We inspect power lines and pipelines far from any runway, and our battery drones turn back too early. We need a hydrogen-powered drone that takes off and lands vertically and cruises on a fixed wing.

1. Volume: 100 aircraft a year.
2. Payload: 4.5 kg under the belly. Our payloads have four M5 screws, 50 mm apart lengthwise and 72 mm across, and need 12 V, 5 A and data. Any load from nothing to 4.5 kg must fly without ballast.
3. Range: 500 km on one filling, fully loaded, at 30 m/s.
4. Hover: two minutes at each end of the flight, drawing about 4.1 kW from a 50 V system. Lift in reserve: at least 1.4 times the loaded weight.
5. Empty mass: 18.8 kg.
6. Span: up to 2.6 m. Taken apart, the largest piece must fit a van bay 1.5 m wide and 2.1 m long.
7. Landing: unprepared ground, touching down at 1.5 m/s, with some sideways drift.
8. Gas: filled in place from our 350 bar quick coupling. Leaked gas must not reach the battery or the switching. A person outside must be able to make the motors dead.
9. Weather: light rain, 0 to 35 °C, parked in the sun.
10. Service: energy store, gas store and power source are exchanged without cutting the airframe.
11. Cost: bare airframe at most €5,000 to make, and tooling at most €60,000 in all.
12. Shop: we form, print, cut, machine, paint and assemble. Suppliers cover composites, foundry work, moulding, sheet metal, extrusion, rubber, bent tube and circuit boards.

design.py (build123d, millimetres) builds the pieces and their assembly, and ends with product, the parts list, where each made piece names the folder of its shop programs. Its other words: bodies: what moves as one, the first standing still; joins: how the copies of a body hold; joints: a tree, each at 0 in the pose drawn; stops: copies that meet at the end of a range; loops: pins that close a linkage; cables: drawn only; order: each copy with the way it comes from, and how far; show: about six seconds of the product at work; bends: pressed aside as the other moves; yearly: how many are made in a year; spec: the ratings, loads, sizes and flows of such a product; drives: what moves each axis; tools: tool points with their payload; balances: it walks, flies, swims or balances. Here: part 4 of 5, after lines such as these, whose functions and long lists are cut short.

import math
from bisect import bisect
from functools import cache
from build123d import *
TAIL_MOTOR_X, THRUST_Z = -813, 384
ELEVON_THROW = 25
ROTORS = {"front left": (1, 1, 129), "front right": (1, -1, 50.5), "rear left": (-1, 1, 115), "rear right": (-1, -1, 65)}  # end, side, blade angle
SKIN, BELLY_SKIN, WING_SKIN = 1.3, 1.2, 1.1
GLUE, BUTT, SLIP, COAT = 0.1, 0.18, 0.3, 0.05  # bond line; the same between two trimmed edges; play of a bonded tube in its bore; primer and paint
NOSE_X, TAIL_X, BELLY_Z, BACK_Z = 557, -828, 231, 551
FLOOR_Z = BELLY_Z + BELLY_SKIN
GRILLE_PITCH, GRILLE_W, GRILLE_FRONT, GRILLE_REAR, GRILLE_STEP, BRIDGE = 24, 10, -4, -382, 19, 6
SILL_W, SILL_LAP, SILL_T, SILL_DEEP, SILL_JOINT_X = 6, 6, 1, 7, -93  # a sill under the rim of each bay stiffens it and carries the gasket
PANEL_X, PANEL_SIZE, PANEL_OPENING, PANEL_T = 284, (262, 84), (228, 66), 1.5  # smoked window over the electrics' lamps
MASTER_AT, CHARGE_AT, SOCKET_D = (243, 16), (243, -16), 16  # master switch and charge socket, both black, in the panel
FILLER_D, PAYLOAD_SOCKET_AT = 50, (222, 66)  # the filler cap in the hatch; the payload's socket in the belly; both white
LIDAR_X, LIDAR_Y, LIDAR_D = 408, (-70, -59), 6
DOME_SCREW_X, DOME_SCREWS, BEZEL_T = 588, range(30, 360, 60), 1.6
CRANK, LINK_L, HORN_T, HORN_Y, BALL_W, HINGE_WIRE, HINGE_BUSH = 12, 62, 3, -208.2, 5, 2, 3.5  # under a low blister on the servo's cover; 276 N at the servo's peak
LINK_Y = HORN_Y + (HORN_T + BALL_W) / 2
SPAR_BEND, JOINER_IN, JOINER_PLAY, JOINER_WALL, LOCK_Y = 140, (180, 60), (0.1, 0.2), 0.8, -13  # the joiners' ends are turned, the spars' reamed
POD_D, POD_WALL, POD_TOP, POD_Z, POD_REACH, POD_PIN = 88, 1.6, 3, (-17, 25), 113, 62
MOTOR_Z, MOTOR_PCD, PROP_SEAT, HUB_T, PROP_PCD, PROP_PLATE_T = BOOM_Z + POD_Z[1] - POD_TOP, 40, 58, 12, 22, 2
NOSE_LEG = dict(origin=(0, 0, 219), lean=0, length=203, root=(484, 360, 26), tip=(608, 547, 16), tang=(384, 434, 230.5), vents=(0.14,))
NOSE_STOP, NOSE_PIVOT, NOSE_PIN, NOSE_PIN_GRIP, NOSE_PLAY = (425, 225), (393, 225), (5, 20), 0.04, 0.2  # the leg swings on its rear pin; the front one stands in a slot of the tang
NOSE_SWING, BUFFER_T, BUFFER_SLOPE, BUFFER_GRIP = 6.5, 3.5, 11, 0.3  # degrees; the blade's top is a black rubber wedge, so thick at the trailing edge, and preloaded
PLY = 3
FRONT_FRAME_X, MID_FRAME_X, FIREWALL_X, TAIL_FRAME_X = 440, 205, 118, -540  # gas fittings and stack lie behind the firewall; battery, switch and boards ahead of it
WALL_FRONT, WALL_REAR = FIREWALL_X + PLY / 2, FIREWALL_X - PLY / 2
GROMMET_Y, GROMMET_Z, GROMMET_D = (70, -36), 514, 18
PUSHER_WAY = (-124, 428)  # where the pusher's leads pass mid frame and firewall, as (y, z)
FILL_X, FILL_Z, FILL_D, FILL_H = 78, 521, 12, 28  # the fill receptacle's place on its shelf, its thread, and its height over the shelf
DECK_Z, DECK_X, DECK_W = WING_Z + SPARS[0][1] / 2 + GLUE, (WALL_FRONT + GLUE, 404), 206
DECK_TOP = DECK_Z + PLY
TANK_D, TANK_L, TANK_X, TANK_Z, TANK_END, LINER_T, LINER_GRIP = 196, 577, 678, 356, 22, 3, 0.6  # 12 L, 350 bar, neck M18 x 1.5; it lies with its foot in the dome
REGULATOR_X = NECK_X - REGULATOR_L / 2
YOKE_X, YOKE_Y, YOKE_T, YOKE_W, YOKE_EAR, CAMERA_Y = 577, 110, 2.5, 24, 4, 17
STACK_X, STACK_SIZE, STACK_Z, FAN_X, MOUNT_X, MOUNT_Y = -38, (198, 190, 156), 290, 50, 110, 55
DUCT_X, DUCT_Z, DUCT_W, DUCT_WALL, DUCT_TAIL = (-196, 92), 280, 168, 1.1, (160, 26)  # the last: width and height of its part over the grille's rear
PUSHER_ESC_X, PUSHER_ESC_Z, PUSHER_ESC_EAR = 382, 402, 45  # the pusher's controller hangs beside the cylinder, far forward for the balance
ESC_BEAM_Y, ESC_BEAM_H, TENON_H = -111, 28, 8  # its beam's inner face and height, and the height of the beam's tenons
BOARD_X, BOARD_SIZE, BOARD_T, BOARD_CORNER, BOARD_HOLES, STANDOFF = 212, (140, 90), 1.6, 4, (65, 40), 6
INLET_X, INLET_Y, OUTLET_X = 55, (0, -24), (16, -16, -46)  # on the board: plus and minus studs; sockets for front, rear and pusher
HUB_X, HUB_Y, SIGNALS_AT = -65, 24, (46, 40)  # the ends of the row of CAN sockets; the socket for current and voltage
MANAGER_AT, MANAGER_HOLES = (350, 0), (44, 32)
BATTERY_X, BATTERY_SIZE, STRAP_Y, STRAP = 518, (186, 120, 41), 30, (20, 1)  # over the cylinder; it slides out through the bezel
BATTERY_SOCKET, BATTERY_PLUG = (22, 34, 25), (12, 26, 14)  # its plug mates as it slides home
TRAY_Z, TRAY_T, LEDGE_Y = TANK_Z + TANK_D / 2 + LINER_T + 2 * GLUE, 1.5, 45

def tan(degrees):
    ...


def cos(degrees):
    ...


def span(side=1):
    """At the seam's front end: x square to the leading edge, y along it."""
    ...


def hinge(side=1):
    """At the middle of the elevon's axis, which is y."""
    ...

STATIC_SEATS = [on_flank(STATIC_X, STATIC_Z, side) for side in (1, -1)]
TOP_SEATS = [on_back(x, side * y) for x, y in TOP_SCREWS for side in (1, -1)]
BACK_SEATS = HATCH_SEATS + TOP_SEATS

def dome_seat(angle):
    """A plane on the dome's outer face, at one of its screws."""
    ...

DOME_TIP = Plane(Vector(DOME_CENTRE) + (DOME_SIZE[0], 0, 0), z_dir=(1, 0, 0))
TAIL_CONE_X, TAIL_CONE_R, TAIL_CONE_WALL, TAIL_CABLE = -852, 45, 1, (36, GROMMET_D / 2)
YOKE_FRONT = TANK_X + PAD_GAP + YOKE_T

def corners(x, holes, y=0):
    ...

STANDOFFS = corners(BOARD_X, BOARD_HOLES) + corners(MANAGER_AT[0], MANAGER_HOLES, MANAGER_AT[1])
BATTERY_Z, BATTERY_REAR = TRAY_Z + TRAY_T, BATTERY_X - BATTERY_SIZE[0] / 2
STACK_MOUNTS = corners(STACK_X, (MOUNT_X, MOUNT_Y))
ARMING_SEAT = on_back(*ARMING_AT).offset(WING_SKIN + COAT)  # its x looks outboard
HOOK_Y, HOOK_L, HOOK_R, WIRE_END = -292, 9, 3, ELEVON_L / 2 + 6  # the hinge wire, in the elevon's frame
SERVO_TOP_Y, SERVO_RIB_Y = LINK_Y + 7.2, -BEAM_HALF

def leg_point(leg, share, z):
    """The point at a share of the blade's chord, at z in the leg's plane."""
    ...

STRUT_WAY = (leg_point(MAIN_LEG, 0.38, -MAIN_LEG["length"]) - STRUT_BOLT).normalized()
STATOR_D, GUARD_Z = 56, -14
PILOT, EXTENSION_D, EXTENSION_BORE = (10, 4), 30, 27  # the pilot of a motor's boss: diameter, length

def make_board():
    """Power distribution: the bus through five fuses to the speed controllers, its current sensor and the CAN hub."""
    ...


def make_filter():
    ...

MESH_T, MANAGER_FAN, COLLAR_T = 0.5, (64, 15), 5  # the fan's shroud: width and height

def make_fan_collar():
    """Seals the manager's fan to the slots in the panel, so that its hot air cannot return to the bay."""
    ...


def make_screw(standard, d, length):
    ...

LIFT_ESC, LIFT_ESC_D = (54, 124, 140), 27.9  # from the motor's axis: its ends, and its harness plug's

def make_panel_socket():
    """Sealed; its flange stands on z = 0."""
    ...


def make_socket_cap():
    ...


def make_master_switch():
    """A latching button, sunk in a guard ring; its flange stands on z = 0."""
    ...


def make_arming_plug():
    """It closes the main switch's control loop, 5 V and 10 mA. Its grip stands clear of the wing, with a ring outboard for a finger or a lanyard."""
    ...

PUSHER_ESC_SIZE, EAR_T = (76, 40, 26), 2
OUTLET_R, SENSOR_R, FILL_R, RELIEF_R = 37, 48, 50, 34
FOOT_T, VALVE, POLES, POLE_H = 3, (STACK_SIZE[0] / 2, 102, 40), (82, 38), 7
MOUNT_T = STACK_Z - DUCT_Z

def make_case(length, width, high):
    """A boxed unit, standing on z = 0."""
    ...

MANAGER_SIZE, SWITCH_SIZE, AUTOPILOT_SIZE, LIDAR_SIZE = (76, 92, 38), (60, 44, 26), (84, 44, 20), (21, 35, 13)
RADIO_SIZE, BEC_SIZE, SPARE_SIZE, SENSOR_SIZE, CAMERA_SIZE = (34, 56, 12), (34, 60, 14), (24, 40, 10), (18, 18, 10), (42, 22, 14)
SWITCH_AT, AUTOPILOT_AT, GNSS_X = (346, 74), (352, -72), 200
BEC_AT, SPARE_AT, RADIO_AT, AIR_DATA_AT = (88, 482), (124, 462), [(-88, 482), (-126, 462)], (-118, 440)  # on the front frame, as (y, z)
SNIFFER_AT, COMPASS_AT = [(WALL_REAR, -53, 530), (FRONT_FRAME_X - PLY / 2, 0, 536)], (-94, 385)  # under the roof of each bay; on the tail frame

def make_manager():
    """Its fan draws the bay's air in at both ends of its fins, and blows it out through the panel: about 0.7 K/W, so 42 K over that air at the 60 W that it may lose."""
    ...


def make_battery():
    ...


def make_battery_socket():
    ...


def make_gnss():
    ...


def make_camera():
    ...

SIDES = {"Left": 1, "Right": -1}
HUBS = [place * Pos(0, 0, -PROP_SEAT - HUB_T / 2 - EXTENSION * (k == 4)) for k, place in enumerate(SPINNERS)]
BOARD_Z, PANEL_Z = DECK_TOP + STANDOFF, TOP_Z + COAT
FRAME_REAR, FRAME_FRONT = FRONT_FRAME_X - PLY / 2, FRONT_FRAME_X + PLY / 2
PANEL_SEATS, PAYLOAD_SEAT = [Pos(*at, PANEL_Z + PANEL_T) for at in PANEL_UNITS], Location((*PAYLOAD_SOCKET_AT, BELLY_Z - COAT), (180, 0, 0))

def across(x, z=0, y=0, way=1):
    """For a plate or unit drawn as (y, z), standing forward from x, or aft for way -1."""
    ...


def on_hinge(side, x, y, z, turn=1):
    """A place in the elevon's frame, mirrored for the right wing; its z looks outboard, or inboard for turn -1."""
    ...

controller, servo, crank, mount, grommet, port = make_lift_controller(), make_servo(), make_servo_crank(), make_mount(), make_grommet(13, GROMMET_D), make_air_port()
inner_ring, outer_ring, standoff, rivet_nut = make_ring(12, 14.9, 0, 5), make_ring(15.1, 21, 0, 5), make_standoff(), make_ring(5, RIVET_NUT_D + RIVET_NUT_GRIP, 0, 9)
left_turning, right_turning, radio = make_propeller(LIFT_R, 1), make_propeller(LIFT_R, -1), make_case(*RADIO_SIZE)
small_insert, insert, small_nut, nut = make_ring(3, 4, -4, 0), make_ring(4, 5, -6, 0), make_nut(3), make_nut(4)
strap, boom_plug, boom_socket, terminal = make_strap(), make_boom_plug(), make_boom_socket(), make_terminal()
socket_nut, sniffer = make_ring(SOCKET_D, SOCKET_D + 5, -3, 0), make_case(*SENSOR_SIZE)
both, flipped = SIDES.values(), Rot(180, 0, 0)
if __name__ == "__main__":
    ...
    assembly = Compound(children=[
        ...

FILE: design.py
        Pos(STACK_X, 0, STACK_Z + STACK_SIZE[2]) * make_filter(),  # Filter-1
        *[Pos(x, y, DUCT_Z) * insert for x, y in STACK_MOUNTS],  # Mount insert
        *[Pos(x, y, DUCT_Z) * mount for x, y in STACK_MOUNTS],  # Rubber mount
        *[Pos(x, y, STACK_Z + FOOT_T) * nut for x, y in STACK_MOUNTS],  # Mount nut
        Pos(BATTERY_X, 0, BATTERY_Z) * make_battery(),  # Battery-1
        *[Pos(0, side * STRAP_Y, 0) * strap for side in both],  # Battery strap
        Pos(0, 0, BATTERY_Z) * make_battery_socket(),  # Battery socket-1
        ARMING_SEAT.location * make_arming_plug(),  # Arming plug-1
        ARMING_SEAT.location * make_panel_socket(),  # Arming socket-1
        PANEL_SEATS[0] * make_master_switch(),  # Master switch-1
        PANEL_SEATS[1] * make_panel_socket(),  # Charge socket-1
        PANEL_SEATS[1] * make_socket_cap(),  # Charge cap-1
        *[at * socket_nut for at in (ARMING_SEAT.location * Pos(0, 0, -WING_SKIN - 2 * COAT), *[seat * Pos(0, 0, -PANEL_T) for seat in PANEL_SEATS], PAYLOAD_SEAT * Pos(0, 0, -BELLY_SKIN - COAT))],  # Socket nut
        Pos(*SWITCH_AT, DECK_TOP) * make_case(*SWITCH_SIZE),  # Main switch-1
        Pos(*MANAGER_AT, BOARD_Z) * make_manager(),  # Power manager-1
        Pos(*MANAGER_AT, BOARD_Z + MANAGER_SIZE[2] + MANAGER_FAN[1]) * make_fan_collar(),  # Fan collar-1
        Pos(BOARD_X, 0, BOARD_Z) * make_board(),  # Distribution board-1
        *[Pos(x, y, DECK_TOP) * standoff for x, y in STANDOFFS],  # Standoff
        *[Pos(x, y, DECK_Z) * flipped * small_nut for x, y in STANDOFFS],  # Standoff nut
        *[Pos(x, y, BOARD_Z + (BOARD_T if k < 4 else EAR_T)) * make_screw("ISO7380", 3, 6) for k, (x, y) in enumerate(STANDOFFS)],  # Deck screw
        Pos(*AUTOPILOT_AT, DECK_TOP) * make_case(*AUTOPILOT_SIZE),  # Autopilot-1
        Pos(GNSS_X, 0, PANEL_Z - 16) * make_gnss(),  # Satellite receiver-1
        across(TAIL_FRAME_X + PLY / 2, *COMPASS_AT[::-1]) * make_case(*SENSOR_SIZE),  # Compass-1
        *[across(FRAME_REAR, z, y, -1) * radio for y, z in RADIO_AT],  # Radio
        across(FRAME_REAR, *BEC_AT[::-1], -1) * make_case(*BEC_SIZE),  # Converter-1
        across(FRAME_REAR, *SPARE_AT[::-1], -1) * make_case(*SPARE_SIZE),  # Spare converter-1
        across(FRAME_FRONT, *AIR_DATA_AT[::-1]) * make_case(*SENSOR_SIZE),  # Air data sensor-1
        *[seat.location * port for seat in (DOME_TIP, *STATIC_SEATS)],  # Air port
        *[across(x, z, y, -1) * sniffer for x, y, z in SNIFFER_AT],  # Leak sensor
        Pos(LIDAR_X, sum(LIDAR_Y) / 2, FLOOR_Z) * make_case(*LIDAR_SIZE),  # Height sensor-1
        across(YOKE_FRONT, TANK_Z) * make_camera(),  # Camera-1
        *[across(YOKE_FRONT - YOKE_T, TANK_Z, side * CAMERA_Y, -1) * make_screw("ISO7380", 3, 8) for side in both],  # Camera screw
    ])


# ================================================================ the product
def copies(name, *numbers):
    return [f"{name}-{n}" for n in numbers or (1,)]


def share(name, k, count):
    """The copies of the k-th motor or side, where each has so many."""
    return copies(name, *range(k * count + 1, (k + 1) * count + 1))


def put(names, way=(0, 0, 1), travel=40):
    return {"put": [names] if isinstance(names, str) else names, "from": list(way), "travel": travel}


def made(name, material, finish, **words):
    return {name: {"folder": name.lower().replace(" ", "_"), "material": material, "finish": finish, **words}}


def handed(name, material, finish):
    return made(f"Left {name}", material, finish) | made(f"Right {name}", material, finish)


def unit(what, grams, finish="black plastic", **words):
    return {"bought": what, "grams": grams, "finish": finish, **words}


def thread(d, pitch, a, b, male=False):
    return {"male": male, "d": d, "pitch": pitch, "from": list(a), "to": list(b)}


def tapped(d, pitch, circle, z0, z1):
    return [thread(d, pitch, (x, y, z0), (x, y, z1)) for x, y in corners(0, [circle / 2 * cos(45)] * 2)]


def motor(name, what, grams):
    """grams: of stator, winding and rotor."""
    return {f"{name} stator": unit(what, grams[0], "dark grey paint", threads=tapped(4, 0.7, MOTOR_PCD, 0, -7)), f"{name} winding": unit(what, grams[1], "copper"),
            f"{name} outer ring": unit(what, 4, "steel"), f"{name} inner ring": unit(what, 2, "steel"),
            f"{name} rotor": unit(what, grams[2], "#232325 paint", threads=[*tapped(3, 0.5, PROP_PCD, -PROP_SEAT, -PROP_SEAT + 9), thread(4, 0.7, (0, 0, -PROP_SEAT - PILOT[1]), (0, 0, -PROP_SEAT + 9))])}


WHITE, BLACK, GRAPHITE, NYLON, ALLOY, HARD_ALLOY = "#f0f0f1 paint", "#19191b paint", "#3a3b3d paint", "white plastic", "aluminium 6061-T6", "aluminium 7075-T6"
SERVO = "sealed servo 40 x 20 x 38, 8.4 V, 3 N m, steel gears 300:1, ball-raced, magnetic sensor, with 12 mm arm"
CONNECTOR, BOOM_CONNECTOR = "floating connector, 8 poles, 5 A", "floating connector, 4 poles 60 A, 100 A peak, and 4 signal poles"
PUSHROD, ARMING = "pushrod 62 mm, with two preloaded ball rod ends for M3", "sealed shorting plug with pull ring, 2 poles, in a panel socket M16, IP67"
MOTOR_7022 = "brushless outrunner motor 7022, 150 rpm/V, 50 V, 47 A, 68 A peak, on two 6801 bearings, with Hall parking sensor"
PANEL_THREAD, BARRIER = [thread(SOCKET_D, 1, (0, 0, 0), (0, 0, -12), True)], "battery fire barrier 2 mm, mica-faced aerogel felt, 1000 C, self-adhesive"
THIRDS, STRIPS = ["Front", "Middle", "Rear"], ["nose strip", "waist strip", "flank strip", "tail strip", "belly strip", "root lead strip", "root trail strip", "wing lead strip"]
PIECES = {
    **made("Lower shell", "ASA", WHITE), **made("Chin shell", "ASA", WHITE), **made("Upper shell", "ASA", WHITE), **made("Top hatch", "ASA", WHITE),
    **made("Tail hatch", "ASA", "#b4b5b8 paint"),
    **made("Front nut block", "PA12", NYLON), **made("Rear nut block", "PA12", NYLON), **made("Battery panel", "PC", "#202124 plastic"), **made("Bezel", "PA12", BLACK),
    **made("Dome", "PC", "#101114 plastic"), **made("Tail cone", ALLOY, GRAPHITE), **made("Front frame", "plywood", "plywood"), **made("Mid frame", "plywood", "plywood"),
    **made("Firewall", "plywood", "plywood"), **made("Tail frame", "plywood", "plywood"), **made("Deck", "plywood", "plywood"), **made("Root rib", "plywood", "plywood"),
    **made("Tank liner", "rubber EPDM", "black rubber"), **made("Tank pad", "foam", "black foam"), **made("Tank seal", "foam", "black foam"), **made("Rail", ALLOY, "aluminium"),
    **made("Battery tray", "PA12", NYLON), **made("Duct", "PA12", BLACK), **made("Duct tail", "PA12", BLACK), **made("Filter", "foam", "black foam"), **made("Yoke", "PA12", BLACK),
    **made("Front spar", ALLOY, "aluminium"), **made("Rear spar", ALLOY, "aluminium"), **made("Bush", ALLOY, "aluminium"), **made("Bay rib", "plywood", "plywood"),
    **made("Front joiner", HARD_ALLOY, "aluminium"), **made("Rear joiner", HARD_ALLOY, "aluminium"),
    **handed("hardpoint", "PA12", NYLON), **handed("seam rib", "PA12", NYLON), **handed("panel rib", "PA12", NYLON), **handed("servo rib", "PA12", NYLON), **handed("servo cover", "PA12", WHITE),
    **handed("upper root skin", "ASA", WHITE), **handed("lower root skin", "ASA", WHITE), **handed("upper wing skin", "ASA", WHITE), **handed("lower wing skin", "ASA", WHITE),
    **{name: words for strip_name in STRIPS for name, words in handed(strip_name, "PA12", NYLON).items()}, **made("Edge wedge", "PA12", NYLON),
    **handed("winglet", "PA12", WHITE), **handed("elevon", "PA12", WHITE), **handed("landing lens", "PETG", "#17181a plastic"), **handed("tip lens", "PETG", "#6f747c plastic"),
    **made("Mid rib", "plywood", "plywood"), **made("Hinge beam", "plywood", "plywood"), **made("Hinge lug", ALLOY, "aluminium"), **made("Hinge wire", "stainless steel 304", "steel"),
    **made("Horn", HARD_ALLOY, WHITE), **made("Saddle", "aluminium A356", GRAPHITE), **made("Boom", HARD_ALLOY, BLACK), **made("Pod", "aluminium A356", GRAPHITE),
    **made("Lead guard", "PA12", NYLON), **made("Propeller plate", ALLOY, BLACK), **made("Extension", ALLOY, BLACK),
    **made("Strut", HARD_ALLOY, "aluminium"), **made("Lower strut", HARD_ALLOY, "aluminium"), **made("Nose leg core", HARD_ALLOY, "aluminium"), **made("Upper blade", "PA12", BLACK),
    **made("Lower blade", "PA12", BLACK), **made("Nose blade", "PA12", BLACK), **made("Shoe", "PA12", GRAPHITE), **made("Nose shoe", "PA12", GRAPHITE), **made("Nose socket", ALLOY, GRAPHITE),
    **made("Doubler", ALLOY, "aluminium"), **made("Distribution board", "FR4", "green"), **made("Nose buffer", "rubber NR", "#19191b rubber"), **made("Frame pad", "plywood", "plywood"),
    **{name: words for place in THIRDS for part in ("hatch frame", "sill") for name, words in made(f"{place} {part}", "PA12", NYLON).items()},
    **made("Controller beam", "plywood", "plywood"), **made("Fill bracket", "PA12", NYLON), **made("Fan collar", "foam", "black foam"),

    **motor("Front", MOTOR_7022, (150, 75, 135)), **motor("Pusher", MOTOR_7022 + ", pusher", (150, 75, 135)),
    **motor("Rear", "brushless outrunner motor 7015, 130 rpm/V, 50 V, 29 A, 48 A peak, on two 6801 bearings, with Hall parking sensor", (115, 55, 115)),
    "CCW propeller": unit("carbon propeller 26 x 8.5 inch, CCW", 70, BLACK), "CW propeller": unit("carbon propeller 26 x 8.5 inch, CW", 70, BLACK),
    "Pusher propeller": unit("carbon propeller 24 x 16 inch, pusher", 85, BLACK),
    "Lift controller": unit("potted tube speed controller, 12S, 80 A, CAN, with keyed plugs at both ends", 75, "aluminium", threads=[thread(4, 0.7, (POD_PIN, 0, LIFT_ESC_D / 2), (POD_PIN, 0, 6))]),
    "Pusher controller": unit("potted speed controller, 12S, 80 A, CAN, with heat sink and sealed brushless fan 40 mm", 120, "aluminium"),

    "Servo": unit(SERVO, 66), "Servo crank": unit(SERVO, 4, "steel", threads=[thread(3, 0.5, *[(0, LINK_Y + BALL_W / 2 - SERVO_TOP_Y + y, CRANK) for y in (0, HORN_T)])]),
    "Pushrod": unit(PUSHROD, 4, "steel"), "Rod ball": unit(PUSHROD, 0.4, "steel"), "Hinge bush": unit("polymer plain bearing 2 x 3.5 x 3", 0.1, material="POM"),
    "Seam plug": unit(CONNECTOR + ", plug", 5), "Seam socket": unit(CONNECTOR + ", socket", 5),
    "Boom plug": unit(BOOM_CONNECTOR + ", plug", 14, "#d8a400 plastic"), "Boom socket": unit(BOOM_CONNECTOR + ", socket", 16, "#d8a400 plastic"),
    "Landing lamp": unit("LED lamp 10 mm, 8.4 V, 1 W", 3, "clear"), "Tip lamp": unit("LED lamp 3 mm, 8.4 V, 0.15 W", 0.1, "clear"),
    "Tank": unit("hydrogen cylinder, carbon on polyethylene, 12 L, 350 bar, 196 x 577", 3400, "#2a2b2e paint", threads=[thread(18, 1.5, (0, 0, TANK_L), (0, 0, TANK_L - 24))]),
    "Regulator": unit("hydrogen regulator, 350 to 0.6 bar, with normally closed 12 V shut-off valve at the neck, self-sealing coupling, fill port, transducer, and thermal relief device with a trigger line", 340,
                      "aluminium", threads=[thread(18, 1.5, (0, 0, 0), (0, 0, -20), True)]),
    "Fill receptacle": unit("hydrogen quick-coupling nipple, 350 bar, with filter and check valve, bulkhead M12 x 1", 30, "steel", threads=[thread(FILL_D, 1, (0, 0, 0), (0, 0, -12), True)]),
    "Fill nut": unit("bulkhead nut M12 x 1", 3, "steel", threads=[thread(FILL_D, 1, (0, 0, 0), (0, 0, -4))]),
    "Tank shield": unit(BARRIER + ", 177 x 190", 23, "#b9b4a6 fabric", material="felt"), "Shield skirt": unit(BARRIER + ", 38 x 190", 5, "#b9b4a6 fabric", material="felt"),
    "Fuel cell": unit("air-cooled fuel cell, 1.5 kW, with two fans, inlet and purge valves and thermal cut-out", 2300, "#55585c paint",
                      threads=[thread(5, 0.8, *[(STACK_SIZE[0] / 2 - 6, y, STACK_SIZE[2] + POLE_H + z) for z in (0, 8)], True) for y in POLES]),
    "Ring terminal": unit("crimp ring terminal M5, 6 mm2", 2, "copper"), "Pole boot": unit("insulating terminal boot for an M5 stud", 2, "#b3261e rubber", material="silicone"),
    "Rubber mount": unit("rubber mount 12 x 10, with M4 studs", 4, "black rubber", threads=[thread(4, 0.7, (0, 0, 0), (0, 0, -6), True), thread(4, 0.7, (0, 0, MOUNT_T), (0, 0, MOUNT_T + 10), True)]),
    "Battery": unit("lithium polymer battery, 12S, 44.4 V, 7.5 Ah, 40 C, with protection, balancer, 300 A fuse, thermistor and blind-mate plug; off unless its enable loop is closed", 2020, "#2c4a86 plastic"),
    "Battery socket": unit("blind-mate battery socket, touch-proof, 2 poles 150 A, 300 A peak, 2 charge poles 10 A and 4 signal poles", 25),
    "Battery strap": unit("webbing strap 20 x 550, with buckle and hook-and-loop", 7, "black fabric", material="fabric", flexible=True),
    "Arming plug": unit(ARMING, 7, "#232325 plastic"), "Arming socket": unit(ARMING, 6, threads=PANEL_THREAD),
    "Master switch": unit("latching push switch with guard ring, 2 poles, 60 V 0.1 A, M16, IP67", 9, threads=PANEL_THREAD),
    "Charge socket": unit("keyed panel socket M16, IP67, 2 poles 60 V 10 A and 2 signal poles", 7, threads=PANEL_THREAD),
    "Payload socket": unit("keyed panel socket M16, IP67, 2 poles 12 V 5 A and 8 signal poles", 7, NYLON, threads=PANEL_THREAD),
    "Charge cap": unit("sealing cap for a panel socket M16, black, with tab and tether", 1, "black rubber", material="silicone"),
    "Payload cap": unit("sealing cap for a panel socket M16, white, with tab and tether", 1, "#f0f0f1 rubber", material="silicone"),
    "Socket nut": unit("panel nut M16 x 1", 1, threads=[thread(SOCKET_D, 1, (0, 0, 0), (0, 0, -3))]),
    "Main switch": unit("potted solid-state switch, 60 V, 200 A, 400 A peak, with precharge; off unless its control loop is closed", 100, "aluminium"),
    "Power manager": unit("fuel cell power manager, 50 V, 40 A, with current limit, charger, valve outputs, fused auxiliary outputs, enable input, heat sink and sealed brushless fan 60 mm", 355, "aluminium"),
    "Autopilot": unit("autopilot, 5 V 3 W, two supply inputs, three damped inertial sensors, barometers, CAN, on a foam pad", 75), "Satellite receiver": unit("satellite receiver, 5 V 1 W", 30),
    "Compass": unit("potted compass, CAN, 5 V 0.2 W", 6), "Air data sensor": unit("air data sensor, differential and static pressure, CAN, 5 V 0.3 W", 8),
    "Air port": unit("flush pressure port 4 mm, with barb", 0.2, "aluminium"),
    "Radio": unit("radio modem with aerial, 5 V 3 W", 30), "Converter": unit("converter, 50 V to 5 V 5 A, 8.4 V 10 A and 12 V 5 A", 55, "aluminium"),
    "Spare converter": unit("converter, 50 V to 5 V 5 A", 18, "aluminium"), "Leak sensor": unit("hydrogen sensor, 5 V 0.2 W", 6), "Height sensor": unit("lidar height sensor, 5 V 0.4 W", 6),
    "Camera": unit("board camera in a case, 5 V 2 W", 22, threads=[thread(3, 0.5, (y, 0, 0), (y, 0, 6)) for y in (CAMERA_Y, -CAMERA_Y)]),
    "Grommet": unit("cable grommet 13 x 18", 1, "black rubber", material="rubber"), "Blanking plug": unit("blanking plug 11 mm", 0.4, "#f0f0f1 rubber", material="silicone"),
    "Trigger grommet": unit("cable grommet 3 x 6", 0.2, "black rubber", material="rubber"), "Bush washer": unit("large washer ISO 7093 M6, 6.4 x 18 x 1.6", 2.8, "steel"),
    "Nose leg pin": unit("coiled spring pin ISO 8748, 5 x 20, stainless", 2, "steel"),
    "Filler cap": unit("cover cap 50 mm, with tab and tether", 4, "#f0f0f1 rubber", material="silicone"),
    **{name: unit("extra soft microcellular urethane foam tape 5 x 2.4, self-adhesive", 3, "black foam", material="foam", flexible=True) for name in ("Gasket", "Front gasket")},
    **{name: unit("water-repellent vent mesh, self-adhesive", 1, "black fabric", material="fabric", flexible=True) for name in ("Vent mesh", "Inlet mesh", "Outlet mesh")},
    "Standoff": unit("standoff M3 x 6, male and female", 0.6, "aluminium", threads=[thread(3, 0.5, (0, 0, 0), (0, 0, -PLY - 4), True), thread(3, 0.5, (0, 0, STANDOFF), (0, 0, 1))]),
    "Rivet nut": unit("countersunk rivet nut M5", 0.7, "aluminium", threads=[thread(5, 0.8, (0, 0, 0), (0, 0, 9))]),
    "Blanking screw": unit("nylon flat-head screw M5 x 7", 0.3, NYLON, threads=[thread(5, 0.8, (0, 0, 0), (0, 0, 7), True)]),
    # Each screw that goes into a tapped hole or an insert has a locking patch, which is not drawn
    **{name: {"bought": what, "finish": "blackened steel"} for name, what in {
        "Dome screw": "ISO7380 M3x6", "Yoke screw": "ISO4762 M4x10", "Lock screw": "ISO4762 M4x25", "Cover screw": "ISO10642 M3x10",
        "Saddle bolt": "ISO4762 M6x35", "Pod screw": "ISO7380 M4x12", "Motor screw": "ISO7380 M4x8", "Propeller screw": "ISO7380 M3x20", "Pusher screw": "ISO4762 M3x55",
        "Controller screw": "ISO7380 M3x10", "Strut bolt": "ISO10642 M5x25", "Leg bolt": "ISO7380 M5x10", "Socket screw": "ISO7380 M4x16",
        "Deck screw": "ISO7380 M3x6", "Rod screw": "ISO7380 M3x8", "Camera screw": "ISO7380 M3x8", "Servo screw": "TAPPING 2.9x9.5"}.items()},
    "Hatch screw": {"bought": "ISO7380 M3x8", "finish": WHITE}, "Hub screw": {"bought": "ISO7380 M4x20", "finish": "steel"},
    **{name: {"bought": what} for name, what in {
        "Hatch insert": "INSERT M3x4", "Cover insert": "INSERT M3x4", "Dome insert": "INSERT M3x4", "Yoke insert": "INSERT M4x6", "Lock insert": "INSERT M4x6",
        "Mount insert": "INSERT M4x6", "Mount nut": "ISO10511 M4", "Standoff nut": "ISO10511 M3", "Controller nut": "ISO10511 M3", "Pole nut": "ISO7040 M5", "Dowel": "ISO2338 4x6"}.items()},
}

# ---------------------------------------------------------------- what moves
AXES = [f"{name} rotor" for name in ROTORS] + ["pusher"]
PROPELLERS = ["CW propeller-1", "CCW propeller-1", "CCW propeller-2", "CW propeller-2", "Pusher propeller-1"]
TURNS = [-1, 1, 1, -1, -1]


def of_motor(k, part, count=1):
    return share(f"{('Front', 'Rear', 'Pusher')[k // 2]} {part}", k % 2, count)


def whole_motor(k):
    return of_motor(k, "stator") + of_motor(k, "winding") + of_motor(k, "outer ring", 2) + of_motor(k, "inner ring", 2) + of_motor(k, "rotor")


def hub_steps(k):
    """What goes on a motor's boss, in turn."""
    screws = share("Propeller screw", k, 4) + share("Hub screw", k, 1) if k < 4 else share("Pusher screw", 0, 4)
    return [["Extension-1"]] * (k == 4) + [[PROPELLERS[k]], share("Propeller plate", k, 1), screws]


# A lift rotor gives 30 N for each N m: the front pair 90 N rated and 129 N peak, the rear pair 63 N and 105 N. With the full payload they hover on 77 N and 50 N.
# The pusher gives 40 N at 30 m/s on its rated 3 N m and 5100 rpm, against about 31 N of drag. The autopilot limits the elevons' throw.
BODIES, JOINTS, LOOPS, DRIVES = {"airframe": ["Lower shell-1"]}, [], [], []
for k, name in enumerate(AXES):
    BODIES[name] = of_motor(k, "rotor") + of_motor(k, "inner ring", 2) + sum(hub_steps(k), [])
    JOINTS.append({"name": name, "type": "hinge", "on": "airframe", "moves": name, "at": list(HUBS[k].position), "axis": [0, 0, 1] if k < 4 else [1, 0, 0]})
    DRIVES.append({"joint": name, "by": of_motor(k, "stator") + of_motor(k, "rotor"),
                   **({"rated": 2.1, "peak": 3.5, "speed": 4900 * 6} if name.startswith("rear") else {"rated": 3, "peak": 4.3, "speed": 5600 * 6})})
for k, (hand, side) in enumerate(SIDES.items()):
    elevon, crank, link, axis = f"{hand.lower()} elevon", f"{hand.lower()} crank", f"{hand.lower()} link", list(hinge(side).y_dir)
    on_horn, on_crank = ([f"Rod ball-{n}", f"Rod screw-{n}"] for n in (2 * k + 1, 2 * k + 2))
    BODIES |= {elevon: [f"{hand} elevon-1", f"Horn-{k + 1}", f"Hinge bush-{k + 1}", *on_horn], crank: [f"Servo crank-{k + 1}", *on_crank], link: share("Pushrod", k, 1)}
    JOINTS += [{"name": elevon, "type": "hinge", "on": "airframe", "moves": elevon, "at": list(hinge(side).origin), "axis": axis, "range": [-ELEVON_THROW, ELEVON_THROW]},
               {"name": crank, "type": "hinge", "on": "airframe", "moves": crank, "at": list(on_hinge(side, LINK_L, SERVO_TOP_Y, 0).position), "axis": axis},
               {"name": link, "type": "hinge", "on": elevon, "moves": link, "at": list(on_hinge(side, 0, LINK_Y, CRANK).position), "axis": axis}]
    LOOPS.append({"between": [link, crank], "at": list(on_hinge(side, LINK_L, LINK_Y, CRANK).position), "axis": axis})
    DRIVES.append({"joint": elevon, "by": share("Servo", k, 1) + share("Servo crank", k, 1), "rated": 2, "peak": 3, "speed": 400})
# The nose leg is not driven: its buffer holds it down on the front pin, and a landing swings it up
BODIES["nose leg"], BUFFER = ["Nose leg core-1", "Nose blade-1", "Nose shoe-1", "Nose buffer-1"], ["Nose buffer-1", "Nose socket-1"]
JOINTS.append({"name": "nose leg", "type": "hinge", "on": "airframe", "moves": "nose leg", "at": [NOSE_PIVOT[0], 0, NOSE_PIVOT[1]], "axis": [0, -1, 0], "range": [0, NOSE_SWING], "holds_by": BUFFER})
STOPS = [{"joint": "nose leg", "at": angle, "between": ["Nose leg core-1", "Nose leg pin-1"]} for angle in (0, NOSE_SWING)]

# ---------------------------------------------------------------- what holds
JOINS = []
NUT_BLOCKS, GASKETS = ["Front nut block-1", "Rear nut block-1"], ["Gasket-1", "Front gasket-1"]
HATCH_FRAMES, SILLS = ([f"{place} {part}-1" for place in THIRDS] for part in ("hatch frame", "sill"))
INSERT_HOSTS = [*NUT_BLOCKS, *[SILLS[(seat.origin.X < FIREWALL_X) + (seat.origin.X < SILL_JOINT_X)] for seat in TOP_SEATS]]  # in the order of the hatches' screws


def join(kind, first, *others):
    JOINS.extend([first, other, kind] for other in others)


def inserts(host, names):
    join("press", host, *names)  # knurled, and melted in with a hot tip


FRAMES, BODY_STRIPS, BELLY_STRIPS = ["Front frame-1", "Firewall-1", "Tail frame-1"], *([f"{hand} {name}-1" for name in names for hand in SIDES] for names in (STRIPS[:4], STRIPS[4:5]))
for shell, *others in (("Lower shell-1", "Chin shell-1", "Tail cone-1", FRAMES[2], *BODY_STRIPS[2:], "Duct-1", "Duct tail-1"),
                       ("Chin shell-1", "Bezel-1", *FRAMES[:2], *BODY_STRIPS[:2], "Mid frame-1", "Rail-1", "Rail-2", "Doubler-1", "Doubler-2", "Air port-2", "Air port-3", "Frame pad-1", "Inlet mesh-1")):
    join("glue", shell, "Upper shell-1", *BELLY_STRIPS, "Left lower root skin-1", "Right lower root skin-1", *others)
join("glue", "Upper shell-1", "Bezel-1", "Tail cone-1", *FRAMES, *BODY_STRIPS, *NUT_BLOCKS, *SILLS, "Left upper root skin-1", "Right upper root skin-1")
join("glue", "Middle sill-1", "Rear sill-1", "Firewall-1", "Gasket-1")
join("glue", "Deck-1", "Mid frame-1", "Firewall-1", "Front spar-1")
join("glue", "Controller beam-1", "Mid frame-1", "Front frame-1")
join("glue", "Battery tray-1", "Front frame-1", "Bezel-1", "Battery socket-1")
join("glue", "Top hatch-1", "Battery panel-1", "Vent mesh-1", *HATCH_FRAMES)
for pair in (("Front frame-1", "Tank liner-1"), ("Mid frame-1", "Tank liner-2"), ("Firewall-1", "Tank seal-1"), ("Tank-1", "Tank pad-1"), ("Duct-1", "Duct tail-1"), ("Dome-1", "Air port-1"),
             ("Front frame-1", "Frame pad-1"), ("Firewall-1", "Fill bracket-1"), ("Tank-1", "Tank shield-1"), ("Tank liner-1", "Shield skirt-1"), ("Battery panel-1", "Outlet mesh-1"),
             ("Power manager-1", "Fan collar-1"), ("Rear sill-1", "Gasket-1"), ("Front sill-1", "Front gasket-1")):
    join("glue", *pair)
for host, *units in (("Deck-1", "Autopilot-1", "Main switch-1"), ("Front frame-1", "Radio-1", "Radio-2", "Converter-1", "Spare converter-1", "Air data sensor-1", "Leak sensor-2"),
                     ("Firewall-1", "Leak sensor-1"), ("Battery panel-1", "Satellite receiver-1"), ("Tail frame-1", "Compass-1"), ("Chin shell-1", "Height sensor-1"), ("Fuel cell-1", "Filter-1")):
    join("glue", host, *units)  # foam tape, which peels off for a change
for strap in copies("Battery strap", 1, 2):
    join("tie", strap, "Battery-1")  # led under the tray, and drawn tight through its buckle
join("glue", "Nose leg core-1", "Nose blade-1", "Nose shoe-1")
join("glue", "Nose blade-1", "Nose buffer-1")
join("press", "Nose socket-1", *copies("Nose leg pin", 1, 2))
join("press", "Fuel cell-1", *copies("Pole boot", 1, 2))
join("press", "Charge socket-1", "Charge cap-1")
join("press", "Payload socket-1", "Payload cap-1")
join("press", "Tail cone-1", "Grommet-1")
join("press", "Firewall-1", *copies("Grommet", 2, 3, 4), "Trigger grommet-1")
join("press", "Top hatch-1", "Filler cap-1")
join("press", "Arming socket-1", "Arming plug-1")  # by its seal and its contacts: 15 N pulls it
join("glue", "Left upper wing skin-1", "Arming socket-1", "Socket nut-1")  # nobody can tighten the nut in the closed wing
inserts("Bezel-1", share("Dome insert", 0, 6) + share("Yoke insert", 0, 2))
inserts("Duct-1", share("Mount insert", 0, 4))
for k, host in enumerate(INSERT_HOSTS):
    inserts(host, share("Hatch insert", k, 1))
for k, hand in enumerate(SIDES):
    n, root_skins, wing_skins = k + 1, *([f"{hand} {face} {part} skin-1" for face in ("upper", "lower")] for part in ("root", "wing"))
    inserts(f"{hand} seam rib-1", share("Lock insert", k, 1))
    inserts(f"{hand} servo rib-1", share("Cover insert", k, 4))
    for rib in (f"Root rib-{n}", f"Bay rib-{n}", f"{hand} hardpoint-1", f"{hand} seam rib-1"):
        join("glue", rib, "Front spar-1", "Rear spar-1", *root_skins)
    for rib in (f"{hand} panel rib-1", f"{hand} servo rib-1", f"Mid rib-{n}", f"{hand} winglet-1"):
        join("glue", rib, f"Front joiner-{n}", f"Rear joiner-{n}", *wing_skins)
    for skins, backing in ((root_skins, [f"{hand} root lead strip-1", f"{hand} root trail strip-1"]), (wing_skins, [f"{hand} wing lead strip-1", *share("Edge wedge", k, 2)])):
        join("glue", *skins, *backing)
        join("glue", skins[1], *backing)
    join("press", root_skins[0], *share("Blanking plug", k, 3))
    join("glue", f"Root rib-{n}", "Mid frame-1", "Firewall-1")
    join("glue", f"Rail-{n}", "Mid frame-1", "Front frame-1", "Frame pad-1", "Doubler-1", "Doubler-2")
    join("press", f"Rail-{n}", *share("Rivet nut", k, 2))  # knurled; their heads and the collars upset behind the wall are not drawn
    join("glue", f"{hand} hardpoint-1", *share("Bush", k, 2), *share("Bush washer", k, 2), f"Boom socket-{n}")
    join("glue", f"{hand} seam rib-1", f"Seam socket-{n}")
    join("glue", f"{hand} panel rib-1", f"Seam plug-{n}")
    join("glue", f"Hinge beam-{n}", f"Mid rib-{n}", *share("Hinge lug", k, 4), *wing_skins)
    join("glue", f"{hand} servo rib-1", *share("Hinge lug", k, 4)[:2])
    join("glue", f"Mid rib-{n}", share("Hinge lug", k, 4)[2])
    join("glue", f"{hand} landing lens-1", f"Landing lamp-{n}", *wing_skins)
    join("glue", f"{hand} tip lens-1", f"Tip lamp-{n}", f"{hand} winglet-1")
    join("glue", f"{hand} elevon-1", f"Horn-{n}")
    join("press", f"Horn-{n}", f"Hinge bush-{n}")
    join("glue", f"Boom-{n}", f"Saddle-{n}", *copies("Pod", n, n + 2))  # the saddle's adhesive is injected from its well, once it is dowelled
    join("glue", f"Saddle-{n}", f"Boom plug-{n}", f"Dowel-{n}")
    join("glue", f"Strut-{n}", f"Lower strut-{n}", f"Upper blade-{n}", f"Lower blade-{n}")
    join("glue", f"Lower blade-{n}", f"Upper blade-{n}", f"Shoe-{n}")
    join("glue", f"Lower strut-{n}", f"Lower blade-{n}", f"Shoe-{n}")
for k in range(4):
    join("glue", f"Lead guard-{k + 1}", *of_motor(k, "stator"))

# ---------------------------------------------------------------- order of assembly
UP, DOWN, FORE, AFT, LEFT, RIGHT = (0, 0, 1), (0, 0, -1), (1, 0, 0), (-1, 0, 0), (0, 1, 0), (0, -1, 0)


def group(name, *steps):
    return {"group": name, "steps": list(steps)}


def spar_steps(k, hand, side):
    out = span(side).y_dir * side
    return [put(f"Bay rib-{k + 1}", out, 400), put(f"{hand} hardpoint-1", out, 260), put(share("Bush", k, 2), DOWN), put(share("Bush washer", k, 2)), put(f"Boom socket-{k + 1}", DOWN),
            put(f"{hand} seam rib-1", out), put(f"Lock insert-{k + 1}", DOWN, 20), put(f"Seam socket-{k + 1}", out)]


def wing_steps(k, hand, side):
    n, out, along, ahead = k + 1, span(side).y_dir * side, hinge(side).y_dir * side, hinge(side).x_dir
    return [group(f"{hand} drive", {"put": [f"Servo-{n}", f"Servo crank-{n}"]}, put([f"Pushrod-{n}", *share("Rod ball", k, 2)], -along, 10), put(f"Rod screw-{2 * n}", -along, 15)),
            group(f"{hand} servo", {"put": [f"{hand} servo cover-1"]}, put(f"@{hand} drive", DOWN, 35), put(share("Servo screw", k, 4), -along, 15)),
            group(f"{hand} horn", {"put": [f"Horn-{n}"]}, put(f"Hinge bush-{n}", along, 8)), group(f"{hand} elevon", {"put": [f"{hand} elevon-1"]}, put(f"@{hand} horn", ahead, 45)),
            group(f"{hand} beam", {"put": [f"Hinge beam-{n}"]}, put(share("Hinge lug", k, 4), ahead, 25)),
            group(f"{hand} landing light", {"put": [f"{hand} landing lens-1"]}, put(f"Landing lamp-{n}", -span(side).x_dir, 30)),
            group(f"{hand} tip light", {"put": [f"{hand} tip lens-1"]}, put(f"Tip lamp-{n}", FORE, 10)),
            group(f"{hand} winglet", {"put": [f"{hand} winglet-1"]}, put(f"@{hand} tip light", AFT)),
            group(f"{hand} wing", {"put": [f"{hand} servo rib-1"]}, put(share("Cover insert", k, 4), UP, 15), put([f"Front joiner-{n}", f"Rear joiner-{n}"], out, 330),
                  put(f"Mid rib-{n}", out, 320), put(f"{hand} panel rib-1", -out, 220), put(f"Seam plug-{n}", -out), put(f"@{hand} beam", -ahead, 40), put(f"{hand} lower wing skin-1", DOWN, 50),
                  put([f"{hand} wing lead strip-1", *share("Edge wedge", k, 2)], UP, 30), put("@arming skin" if side > 0 else f"{hand} upper wing skin-1", UP, 50), put(f"@{hand} winglet", out, 50),
                  put(f"@{hand} landing light", span(side).x_dir, 50), put(f"@{hand} elevon", -ahead, 50), put(f"Hinge wire-{n}", -along, WIRE_END - HOOK_Y + 10),
                  put(f"@{hand} servo", UP, 50), put(share("Cover screw", k, 4), UP, 15), put(f"Rod screw-{2 * n - 1}", along, 15)),
            put(f"@{hand} wing", out, JOINER_IN[0] + 20), put(f"Lock screw-{n}", UP, 50), put(share("Blanking plug", k, 3), UP, 10)]


def boom_steps(k, hand):
    n, ends = k + 1, [(k, FORE), (k + 2, AFT)]
    return [group(f"{hand} leg", {"put": [f"Strut-{n}"]}, put(f"Lower strut-{n}", STRUT_WAY, 50), put(f"Upper blade-{n}", STRUT_WAY, 560), put(f"Lower blade-{n}", STRUT_WAY, 260),
                  put(f"Shoe-{n}", STRUT_WAY)),
            *[group(f"motor {m + 1}", {"put": whole_motor(m)}, put(f"Lead guard-{m + 1}", UP, 20)) for m, _ in ends],
            group(f"{hand} boom", {"put": [f"Boom-{n}"]}, put(f"Saddle-{n}", FORE, 720), put(f"Dowel-{n}", UP, 10), put(f"Boom plug-{n}", UP, 45),
                  *[step for m, way in ends for step in (put(f"Lift controller-{m + 1}", way, 120), put(f"Pod-{m + 1}", way, 80), put(f"Pod screw-{m + 1}", UP, 15),
                                                         put(f"@motor {m + 1}", DOWN, 60), put(share("Motor screw", m, 4), UP, 15))],
                  put(f"@{hand} leg", STRUT_WAY, 80), put([f"Strut bolt-{n}", f"Leg bolt-{n}"], RIGHT, 30)),
            put(f"@{hand} boom", DOWN, 60), put(share("Saddle bolt", k, 2), UP, 70)]


NOSE_WAY = (leg_point(NOSE_LEG, 0.46, -NOSE_LEG["length"]) - leg_point(NOSE_LEG, 0.6, 0)).normalized()
ORDER = [
    {"put": ["Lower shell-1"]}, put("Chin shell-1", FORE), *[put(name, UP, 260) for name in BELLY_STRIPS], put(BODY_STRIPS, UP, 100),
    *[put(f"Air port-{k + 2}", -seat.z_dir, 15) for k, seat in enumerate(STATIC_SEATS)],
    *[step for k in (0, 1) for step in (group(f"rail {k + 1}", {"put": [f"Rail-{k + 1}"]}, put(share("Rivet nut", k, 2), DOWN, 15)), put(f"@rail {k + 1}", UP, 300))],
    put(share("Blanking screw", 0, 4), DOWN, 15), put(copies("Doubler", 1, 2), UP, 300), put("Nose socket-1", DOWN), put(copies("Socket screw", 1, 2), UP, 300),
    put(["Height sensor-1", "Inlet mesh-1"], UP, 300), put("Payload socket-1", DOWN, 25), put("Socket nut-4", UP, 300), put("Payload cap-1", DOWN, 10),
    group("mid frame", {"put": ["Mid frame-1"]}, put("Tank liner-2", FORE, 10)),
    group("frames", {"put": ["Front frame-1"]}, put("Tank liner-1", FORE, 10), put(["Frame pad-1", "Air data sensor-1"], FORE, 10),
          put(["Radio-1", "Radio-2", "Converter-1", "Spare converter-1", "Leak sensor-2", "Shield skirt-1"], AFT, 10), put("Controller beam-1", AFT, 10), put("@mid frame", AFT, 10)),
    put("@frames", UP, 300),
    group("duct", {"put": ["Duct-1"]}, put("Duct tail-1", AFT, 10), put(share("Mount insert", 0, 4), UP, 10)), put("@duct", UP, 300),
    group("firewall", {"put": ["Firewall-1"]}, put(["Tank seal-1", *copies("Grommet", 2, 3, 4), "Trigger grommet-1"], FORE, 10), put(["Leak sensor-1", "Fill bracket-1"], AFT, 10)),
    put("@firewall", UP, 300),
    group("tail frame", {"put": ["Tail frame-1"]}, put("Compass-1", FORE, 10)), put("@tail frame", UP, 200),
    group("tail", {"put": ["Tail cone-1"]}, put("Grommet-1", FORE, 10), put(whole_motor(4), AFT, 60), put(share("Motor screw", 4, 4), FORE, 15)), put("@tail", UP, 100),
    group("spars", {"put": ["Root rib-1"]}, put(["Front spar-1", "Rear spar-1"], -span().y_dir, 500), put("Root rib-2", -span(-1).y_dir, 500),
          *[step for k, (hand, side) in enumerate(SIDES.items()) for step in spar_steps(k, hand, side)]), put("@spars", UP, 110),
    group("deck", {"put": ["Deck-1"]}, put(share("Standoff", 0, 8), UP, 15), put(share("Standoff nut", 0, 8), DOWN, 10)), put("@deck", UP, 80),
    *[group(f"nuts {n + 1}", {"put": [host]}, *[put(f"Hatch insert-{k + 1}", seat.z_dir, 10) for k, seat in enumerate(BACK_SEATS) if INSERT_HOSTS[k] == host]) for n, host in enumerate(NUT_BLOCKS + SILLS)],
    group("bezel", {"put": ["Bezel-1"]}, *[put(f"Dome insert-{k + 1}", dome_seat(a).z_dir, 10) for k, a in enumerate(DOME_SCREWS)], put(share("Yoke insert", 0, 2), FORE, 30)), put("@bezel", UP, 200),
    group("tray", {"put": ["Battery tray-1"]}, put("Battery socket-1", UP, 20)), put("@tray", FORE, 220),
    group("back", {"put": ["Upper shell-1"]}, *[put(f"@nuts {n + 1}", DOWN, 30) for n in range(len(NUT_BLOCKS + SILLS))], put(GASKETS, UP, 10)), put("@back", UP, 200),
    *[step for hand in SIDES for step in (put(f"{hand} lower root skin-1", DOWN, 60), put([f"{hand} root lead strip-1", f"{hand} root trail strip-1"]), put(f"{hand} upper root skin-1", UP, 60))],
    group("nose leg", {"put": ["Nose leg core-1"]}, put("Nose blade-1", NOSE_WAY, 290), put("Nose shoe-1", NOSE_WAY), put("Nose buffer-1", UP, 50)),
    put("@nose leg", DOWN), put(copies("Nose leg pin", 1, 2), RIGHT, 30),
    *[step for k, hand in enumerate(SIDES) for step in boom_steps(k, hand)],
    group("arming skin", {"put": ["Left upper wing skin-1"]}, put("Arming socket-1", ARMING_SEAT.z_dir, 25), put("Socket nut-1", -ARMING_SEAT.z_dir, 25)),
    *[step for k, (hand, side) in enumerate(SIDES.items()) for step in wing_steps(k, hand, side)],
    # All that wears or may fail goes into the finished airframe, and comes out the same way
    {"put": ["Pusher controller-1"], "path": [[0, -1, 0], [0, 0, -36], [0, 130, 0], [400, 0, 0]]}, {"put": copies("Controller screw", 1, 2), "path": [[0, -ESC_BEAM_Y, 0], [400, 0, 0]]},
    {"put": copies("Controller nut", 1, 2), "path": [[0, -10, 0], [0, 0, -36], [0, 130, 0], [400, 0, 0]]},
    group("tank", {"put": ["Tank-1"]}, put("Regulator-1", AFT), put("Tank shield-1", UP, 50)), put("@tank", FORE, 560), put("Tank pad-1", FORE, 10),
    put("Battery-1", FORE, 210), {"put": copies("Battery strap", 1, 2), "in_place": "wound"},
    group("yoke", {"put": ["Yoke-1"]}, put("Camera-1", FORE), put(copies("Camera screw", 1, 2), AFT, 10)), put("@yoke", FORE, 120), put(share("Yoke screw", 0, 2), FORE, 30),
    group("dome", {"put": ["Dome-1"]}, put("Air port-1", AFT, 15)), put("@dome", FORE, 140), *[put(f"Dome screw-{k + 1}", dome_seat(a).z_dir, 12) for k, a in enumerate(DOME_SCREWS)],
    put(share("Rubber mount", 0, 4), UP, 280),
    group("fuel cell", {"put": ["Fuel cell-1"]}, put("Filter-1", UP, 10), put(copies("Ring terminal", 1, 2), UP, 15), put(copies("Pole nut", 1, 2), UP, 15), put(copies("Pole boot", 1, 2), UP, 20)),
    put("@fuel cell", UP, 290), put(share("Mount nut", 0, 4), UP, 270), put("Fill receptacle-1", UP, 60), put("Fill nut-1", DOWN, 25),
    put(["Distribution board-1", "Power manager-1", "Main switch-1", "Autopilot-1"], UP, 80), put(share("Deck screw", 0, 8), UP, 70), put("Fan collar-1", UP, 10),
    group("panel", {"put": ["Battery panel-1"]}, put(["Master switch-1", "Charge socket-1"], UP, 25), put("Charge cap-1", UP, 10),
          put([*copies("Socket nut", 2, 3), "Satellite receiver-1", "Outlet mesh-1"], DOWN, 25)),
    group("top hatch", {"put": ["Top hatch-1"]}, put("@panel", UP, 25), *[put(name, DOWN, 20) for name in (*HATCH_FRAMES, "Vent mesh-1")], put("Filler cap-1", UP, 10)), put("@top hatch", UP, 60),
    put("Tail hatch-1"), *[put(f"Hatch screw-{k + 1}", seat.z_dir, 15) for k, seat in enumerate(BACK_SEATS)],
    *[put(names, DOWN if k < 4 else AFT, 60) for k in range(5) for names in hub_steps(k)],
    put("Arming plug-1", ARMING_SEAT.z_dir, 25),
]

# ---------------------------------------------------------------- cables and hoses
# 50 V bus, 92 A in hover and 300 A with all five motors at their peak: battery (300 A) through its socket and, through the power manager, fuel cell (30 A) -> main switch -> distribution board, on 16 mm2.
#   The master switch closes the enable loops of the battery's protection and of the manager, 10 mA each. When it is off, the battery's plug is dead, the stack is cut off, both gas valves shut and no rail is live.
#   The charge socket, 50.4 V 7.5 A with the battery's data pair, reaches the battery's own charge poles, and works with the master switch off.
#   The main switch cuts all five motors when the arming plug is pulled, when the autopilot or its radio says stop, or when its control lead breaks. No power contact opens in the air.
#   The arming plug's loop leaves the main switch in the stop line's sleeve, and goes on from the autopilot's rear in the left wing's sleeve; it has two of the seam plug's eight poles.
#   Five speed controllers: one harness each from the board (2 x 6 mm2 and CAN), fused at 80 A for front and pusher (68 A peak), 60 A for the rear (48 A peak).
#   Three phases (4 mm2 in the pods, 6 mm2 to the pusher) and the Hall sensor go on to each motor.
# Converter, fed from the manager ahead of the main switch: 5 V 5 A for the autopilot, which feeds receiver, compass, air data, height sensor, radios and camera (2.7 A in all);
#   8.4 V 10 A through the autopilot's rail and the seam plugs for the servos (3 A each) and lamps; 12 V 5 A for the payload's socket, to which the autopilot brings Ethernet, CAN and a trigger.
#   The spare converter feeds the autopilot's second 5 V input. The pusher's controller and the manager each feed their own fan, 12 V 2 W.
# The manager drives the fuel cell's fans and valves, and the shut-off valve in the cylinder's neck. Both gas valves shut without power, or when the leak sensor of either bay trips.
#   The relief device needs no power: heat at the neck, or anywhere on its trigger line, which runs along the cylinder between shield and battery, opens it.
# A bundle in one sleeve is drawn as one lead; all are drawn without their ties, lugs and small plugs, and the loop of slack that lets a unit be lifted out
def cable(d, finish, *points):
    """Straight runs between the points, with bends of a little over three diameters."""
    p = [Vector(q) for q in points]
    ways = [(b - a).normalized() for a, b in zip(p, p[1:])]
    marks = [(p[0], ways[0])]
    for k in range(1, len(p) - 1):
        back = 3.1 * d * tan(ways[k - 1].get_angle(ways[k]) / 2)
        marks += [(p[k] - ways[k - 1] * back, ways[k - 1]), (p[k] + ways[k] * back, ways[k])]
    return {"d": d, "finish": finish, "through": [["airframe", [round(v, 2) for v in at], [round(v, 3) for v in way]] for at, way in [*marks, (p[-1], ways[-1])]]}


def sided(side, *points):
    return [(x, side * y, z) for x, y, z in points]


POWER, SIGNAL, HOSE = "#b3261e rubber", "black rubber", "#2f6fc4 plastic"


def pair(d, apart, *points):
    """Plus and minus, each so far to one side of the points."""
    return [cable(d, finish, *[Vector(p) + Vector(apart) * way for p in points]) for way, finish in ((1, POWER), (-1, SIGNAL))]


def faces(at, size, z):
    """Rear, front, right, left and top of a unit that stands at z."""
    return at[0] - size[0] / 2, at[0] + size[0] / 2, at[1] - size[1] / 2, at[1] + size[1] / 2, z + size[2]


PILOT_REAR, PILOT_FRONT, PILOT_RIGHT, PILOT_LEFT, PILOT_TOP = faces(AUTOPILOT_AT, AUTOPILOT_SIZE, DECK_TOP)
SWITCH_REAR, SWITCH_FRONT, _, _, SWITCH_TOP = faces(SWITCH_AT, SWITCH_SIZE, DECK_TOP)
MANAGER_REAR, MANAGER_FRONT, MANAGER_RIGHT, MANAGER_LEFT, MANAGER_TOP = faces(MANAGER_AT, MANAGER_SIZE, BOARD_Z)
STACK_REAR, STACK_FRONT, _, _, STACK_TOP = faces((STACK_X, 0), STACK_SIZE, STACK_Z)
EDGE_Y, PLUG_Z, LEAD_Z, OVER_Z, BUS_Z = BOARD_SIZE[1] / 2 + 4, BOARD_Z + 7, DECK_TOP + 9, 531, SWITCH_TOP - 5
POLE_Z, RELIEF_X, SENSOR_X, HUB_AT, STUD_X = STACK_TOP + POLE_H + 3.5, GRILLE_FRONT - 10, FRAME_FRONT + SENSOR_SIZE[2], BOARD_X + HUB_X, BOARD_X + INLET_X
(LEFT_WAY, MIDDLE_WAY), TRIGGER_Z = GROMMET_Y, TRAY_Z - 4.5

ESC_REAR, ESC_LEAD_Y, SOCKET_LEFT, BEC_REAR = PUSHER_ESC_X - PUSHER_ESC_SIZE[0] / 2, ESC_BEAM_Y - PLY - 7, BATTERY_SOCKET[1] / 2, FRAME_REAR - BEC_SIZE[2]
SOCKET_END, MASTER_END, PAYLOAD_END = PANEL_Z + PANEL_T - 16, PANEL_Z + PANEL_T - 20, BELLY_Z - COAT + 16
STATIC_IN = [seat.from_local_coords((0, 0, z)) for seat in STATIC_SEATS for z in (-8, -22)]
CABLES = [
    # the bus: battery and manager to the main switch, and on to the board; the stack to the manager
    *[cable(9, finish, (413, SOCKET_LEFT, z), (413, y - 10, z), (392, y, z + 31), (SWITCH_FRONT, y, z + 31)) for y, z, finish in ((66, 476, SIGNAL), (82, 465, POWER))],
    cable(9, POWER, (SWITCH_REAR, 84, BUS_Z), (STUD_X + 10, 84, BUS_Z), (STUD_X + 10, 24, BUS_Z), (STUD_X + 5, INLET_Y[0] + 7, BUS_Z)),
    cable(9, SIGNAL, (SWITCH_REAR, 68, BUS_Z), (STUD_X + 21, 68, BUS_Z), (STUD_X + 21, -4, BUS_Z), (STUD_X + 8, INLET_Y[1] + 5, BUS_Z)),
    *pair(5, (3, 0, 0), (345, MANAGER_LEFT, MANAGER_TOP - 2.5), (345, SWITCH_AT[1], MANAGER_TOP - 2.5), (345, SWITCH_AT[1], SWITCH_TOP)),
    *[cable(5, finish, (STACK_FRONT + 12, y, POLE_Z), (102, y, POLE_Z), (102, LEFT_WAY + way * 2.6, GROMMET_Z - 1.3), (240, LEFT_WAY + way * 2.6, GROMMET_Z - 1.3), (292 + way * 3, 38 + way * 2.8, 522),
            (MANAGER_REAR, 38 + way * 2.8, 522)) for y, way, finish in zip(POLES, (1, -1), (POWER, SIGNAL))],
    cable(4, SIGNAL, (STACK_FRONT, LEFT_WAY, 410), (92, LEFT_WAY, 410), (92, LEFT_WAY, GROMMET_Z + 3.4), (240, LEFT_WAY, GROMMET_Z + 3.4), (292, 38, 528), (MANAGER_REAR, 38, 528)),
    # master switch and charge socket
    cable(3, SIGNAL, (MASTER_AT[0], MASTER_AT[1] + 3, MASTER_END), (MASTER_AT[0], MASTER_AT[1] + 3, 516), (284, 39, 544), (402, 39, 544), (408, 8, 520), (408, 8, BATTERY_Z + BATTERY_SOCKET[2])),
    cable(3, SIGNAL, (MASTER_AT[0], MASTER_AT[1] - 3, MASTER_END), (MASTER_AT[0], MASTER_AT[1] - 3, 520), (292, -34, 520), (MANAGER_REAR, -34, 520)),
    cable(5, POWER, (*CHARGE_AT, SOCKET_END), (*CHARGE_AT, 513), (298, -39, 542), (409, -39, 542), (409, -39, 470), (409, -SOCKET_LEFT, 470)),
    # the pusher
    *[cable(5, finish, (x, -EDGE_Y, PLUG_Z), (x, -138, PLUG_Z), (x, -138, 424 + way * 3), (230, -138, 424 + way * 3),
            *[(ESC_REAR - back, y, PUSHER_ESC_Z - 13 + way * 3) for back, y in ((60, -130), (25, ESC_LEAD_Y - 2), (0, ESC_LEAD_Y - 2))])
      for x, way, finish in ((BOARD_X + OUTLET_X[2] + 5, 1, POWER), (BOARD_X + OUTLET_X[2] - 5, -1, SIGNAL))],
    cable(2.5, SIGNAL, (HUB_AT, -HUB_Y, PLUG_Z), (HUB_AT, -HUB_Y, PLUG_Z + 8), (HUB_AT, -133, PLUG_Z + 8), (HUB_AT, -133, 414), (230, -133, 414),
          *[(ESC_REAR - back, ESC_LEAD_Y + 4, PUSHER_ESC_Z - 13) for back in (60, 0)]),
    cable(12, SIGNAL, *[(ESC_REAR - back, ESC_LEAD_Y, PUSHER_ESC_Z + 13) for back in (0, 30)], (230, *PUSHER_WAY), (-170, *PUSHER_WAY), (-420, 50, 410), (TAIL_FRAME_X, 50, 410),
          (-750, 0, THRUST_Z + TAIL_CABLE[0]), (TAIL_MOTOR_X + GUARD_Z + 1, 0, THRUST_Z + TAIL_CABLE[0])),
    # the low rails, and the payload's power and data
    cable(4, POWER, (MANAGER_FRONT, 40, 514), (404, 40, 514), (410, 78, 508), (BEC_REAR, 78, 508)),
    cable(3, POWER, (MANAGER_FRONT, 40, 522), (400, 40, 522), (404, 110, 516), (412, SPARE_AT[0], 470), (FRAME_REAR - SPARE_SIZE[2], SPARE_AT[0], 470)),
    cable(4, POWER, (FRAME_REAR - 7, BEC_AT[0] - BEC_SIZE[0] / 2, 506), (FRAME_REAR - 7, -44, 506), (412, -58, 504), (PILOT_FRONT, -58, 504)),
    cable(3, POWER, (FRAME_REAR - 5, *SPARE_AT[:1], SPARE_AT[1] + SPARE_SIZE[1] / 2), (FRAME_REAR - 5, SPARE_AT[0], 504), (416, 95, 523), (416, -76, 523), (386, -76, 523), (386, -76, PILOT_TOP)),
    cable(4, POWER, (FRAME_REAR - 7, 96, BEC_AT[1] - BEC_SIZE[1] / 2), (FRAME_REAR - 7, 96, 425), (400, 122, 390), (262, 112, 290), *[Vector(PAYLOAD_SOCKET_AT) + (3, 0, PAYLOAD_END + z) for z in (14, 0)]),
    cable(3, SIGNAL, (356, PILOT_RIGHT, LEAD_Z), (356, -112, LEAD_Z), (356, -112, 445), (240, -96, 448), (220, -50, 467), (220, 50, 462), (220, 116, 400), (220, 104, 290),
          *[Vector(PAYLOAD_SOCKET_AT) + (-3, 0, PAYLOAD_END + z) for z in (12, 0)]),
    # arming and stop
    cable(3, SIGNAL, (PILOT_REAR, -56, 495), (296, -56, 495), (296, 57, 495), (SWITCH_REAR, 57, 495)),
    # the autopilot's leads: manager, the board's signals and its CAN hub, receiver, radios, height sensor, air data, camera, compass
    cable(3, SIGNAL, (358, MANAGER_RIGHT, 524), (358, -58, 524), (358, -58, PILOT_TOP)),
    *[cable(3, SIGNAL, (x, y, PLUG_Z), (x, y, z), (bend_x, end_y, z), (318, end_y, z), (318, end_y, PILOT_TOP))
      for x, y, z, bend_x, end_y in ((BOARD_X + SIGNALS_AT[0], SIGNALS_AT[1], OVER_Z - 6, 290, -56), (HUB_AT, HUB_Y, OVER_Z - 3, 230, -62))],
    cable(3, SIGNAL, (GNSS_X, -25, 541), (GNSS_X, -68, 535), (330, -68, 535), (330, -68, PILOT_TOP)),
    cable(3, SIGNAL, (FRAME_REAR - RADIO_SIZE[2], -84, 504), (PILOT_FRONT, -84, 504)),
    cable(3, SIGNAL, (FRAME_REAR - RADIO_SIZE[2], -126, 482), (414, -126, 482), (414, -90, LEAD_Z), (PILOT_FRONT, -90, LEAD_Z)),
    cable(3, SIGNAL, (LIDAR_X, -82, FLOOR_Z + 7), (LIDAR_X, -94, FLOOR_Z + 11), (LIDAR_X, -105, 356), (386, -105, 440), (386, -112, 470), (386, -112, LEAD_Z), (386, PILOT_RIGHT, LEAD_Z)),
    cable(3, SIGNAL, (SENSOR_X - 4, AIR_DATA_AT[0] - 9, AIR_DATA_AT[1]), (SENSOR_X - 4, -157, 448), (420, -157, 456), (376, -122, LEAD_Z), (376, PILOT_RIGHT, LEAD_Z)),
    cable(3, SIGNAL, (YOKE_FRONT + 7, -10, TANK_Z + 11), (YOKE_FRONT + 5, -12, 408), (640, -76, 438), (595, -98, 436), (540, -118, 444), (470, -140, 466), (440, -159, 468), (400, -150, 490),
          (366, -122, LEAD_Z), (366, PILOT_RIGHT, LEAD_Z)),
    cable(3, SIGNAL, (TAIL_FRAME_X + 7, COMPASS_AT[0], COMPASS_AT[1] + 9), (TAIL_FRAME_X + 7, COMPASS_AT[0], 420), (-300, -112, 470), (20, -120, 490), (84, MIDDLE_WAY - 3, GROMMET_Z - 1),
          (134, MIDDLE_WAY - 3, GROMMET_Z - 1), (170, -76, OVER_Z - 3), (318, -76, OVER_Z - 3), (318, -76, PILOT_TOP)),
    # the manager's leads to the cylinder's valve and transducer, and to both leak sensors
    cable(3, SIGNAL, (REGULATOR_X, -SENSOR_R, TANK_Z), (REGULATOR_X, -60, TANK_Z), (REGULATOR_X, -60, 420), (100, MIDDLE_WAY + 2, 484), (100, MIDDLE_WAY + 2, GROMMET_Z - 2), (134, MIDDLE_WAY + 2, GROMMET_Z - 2),
          (170, -39, 517), (MANAGER_REAR, -39, 517)),
    cable(3, SIGNAL, (WALL_REAR - SENSOR_SIZE[2], *SNIFFER_AT[0][1:]), (92, *SNIFFER_AT[0][1:]), (92, MIDDLE_WAY, GROMMET_Z + 3), (134, MIDDLE_WAY, GROMMET_Z + 3), (170, -43, 521), (MANAGER_REAR, -43, 521)),
    cable(3, SIGNAL, (FRAME_REAR - SENSOR_SIZE[2], *SNIFFER_AT[1][1:]), (416, *SNIFFER_AT[1][1:]), (400, -34, 526), (MANAGER_FRONT, -34, 526)),
    # total and static pressure to the air data sensor
    cable(3, HOSE, DOME_TIP.origin - (8, 0, 0), DOME_TIP.origin - (20, 0, 0), (688, 0, 422), (640, -66, 450), (595, -90, 444), (540, -110, AIR_DATA_AT[1]), (SENSOR_X, AIR_DATA_AT[0] + 4, AIR_DATA_AT[1])),
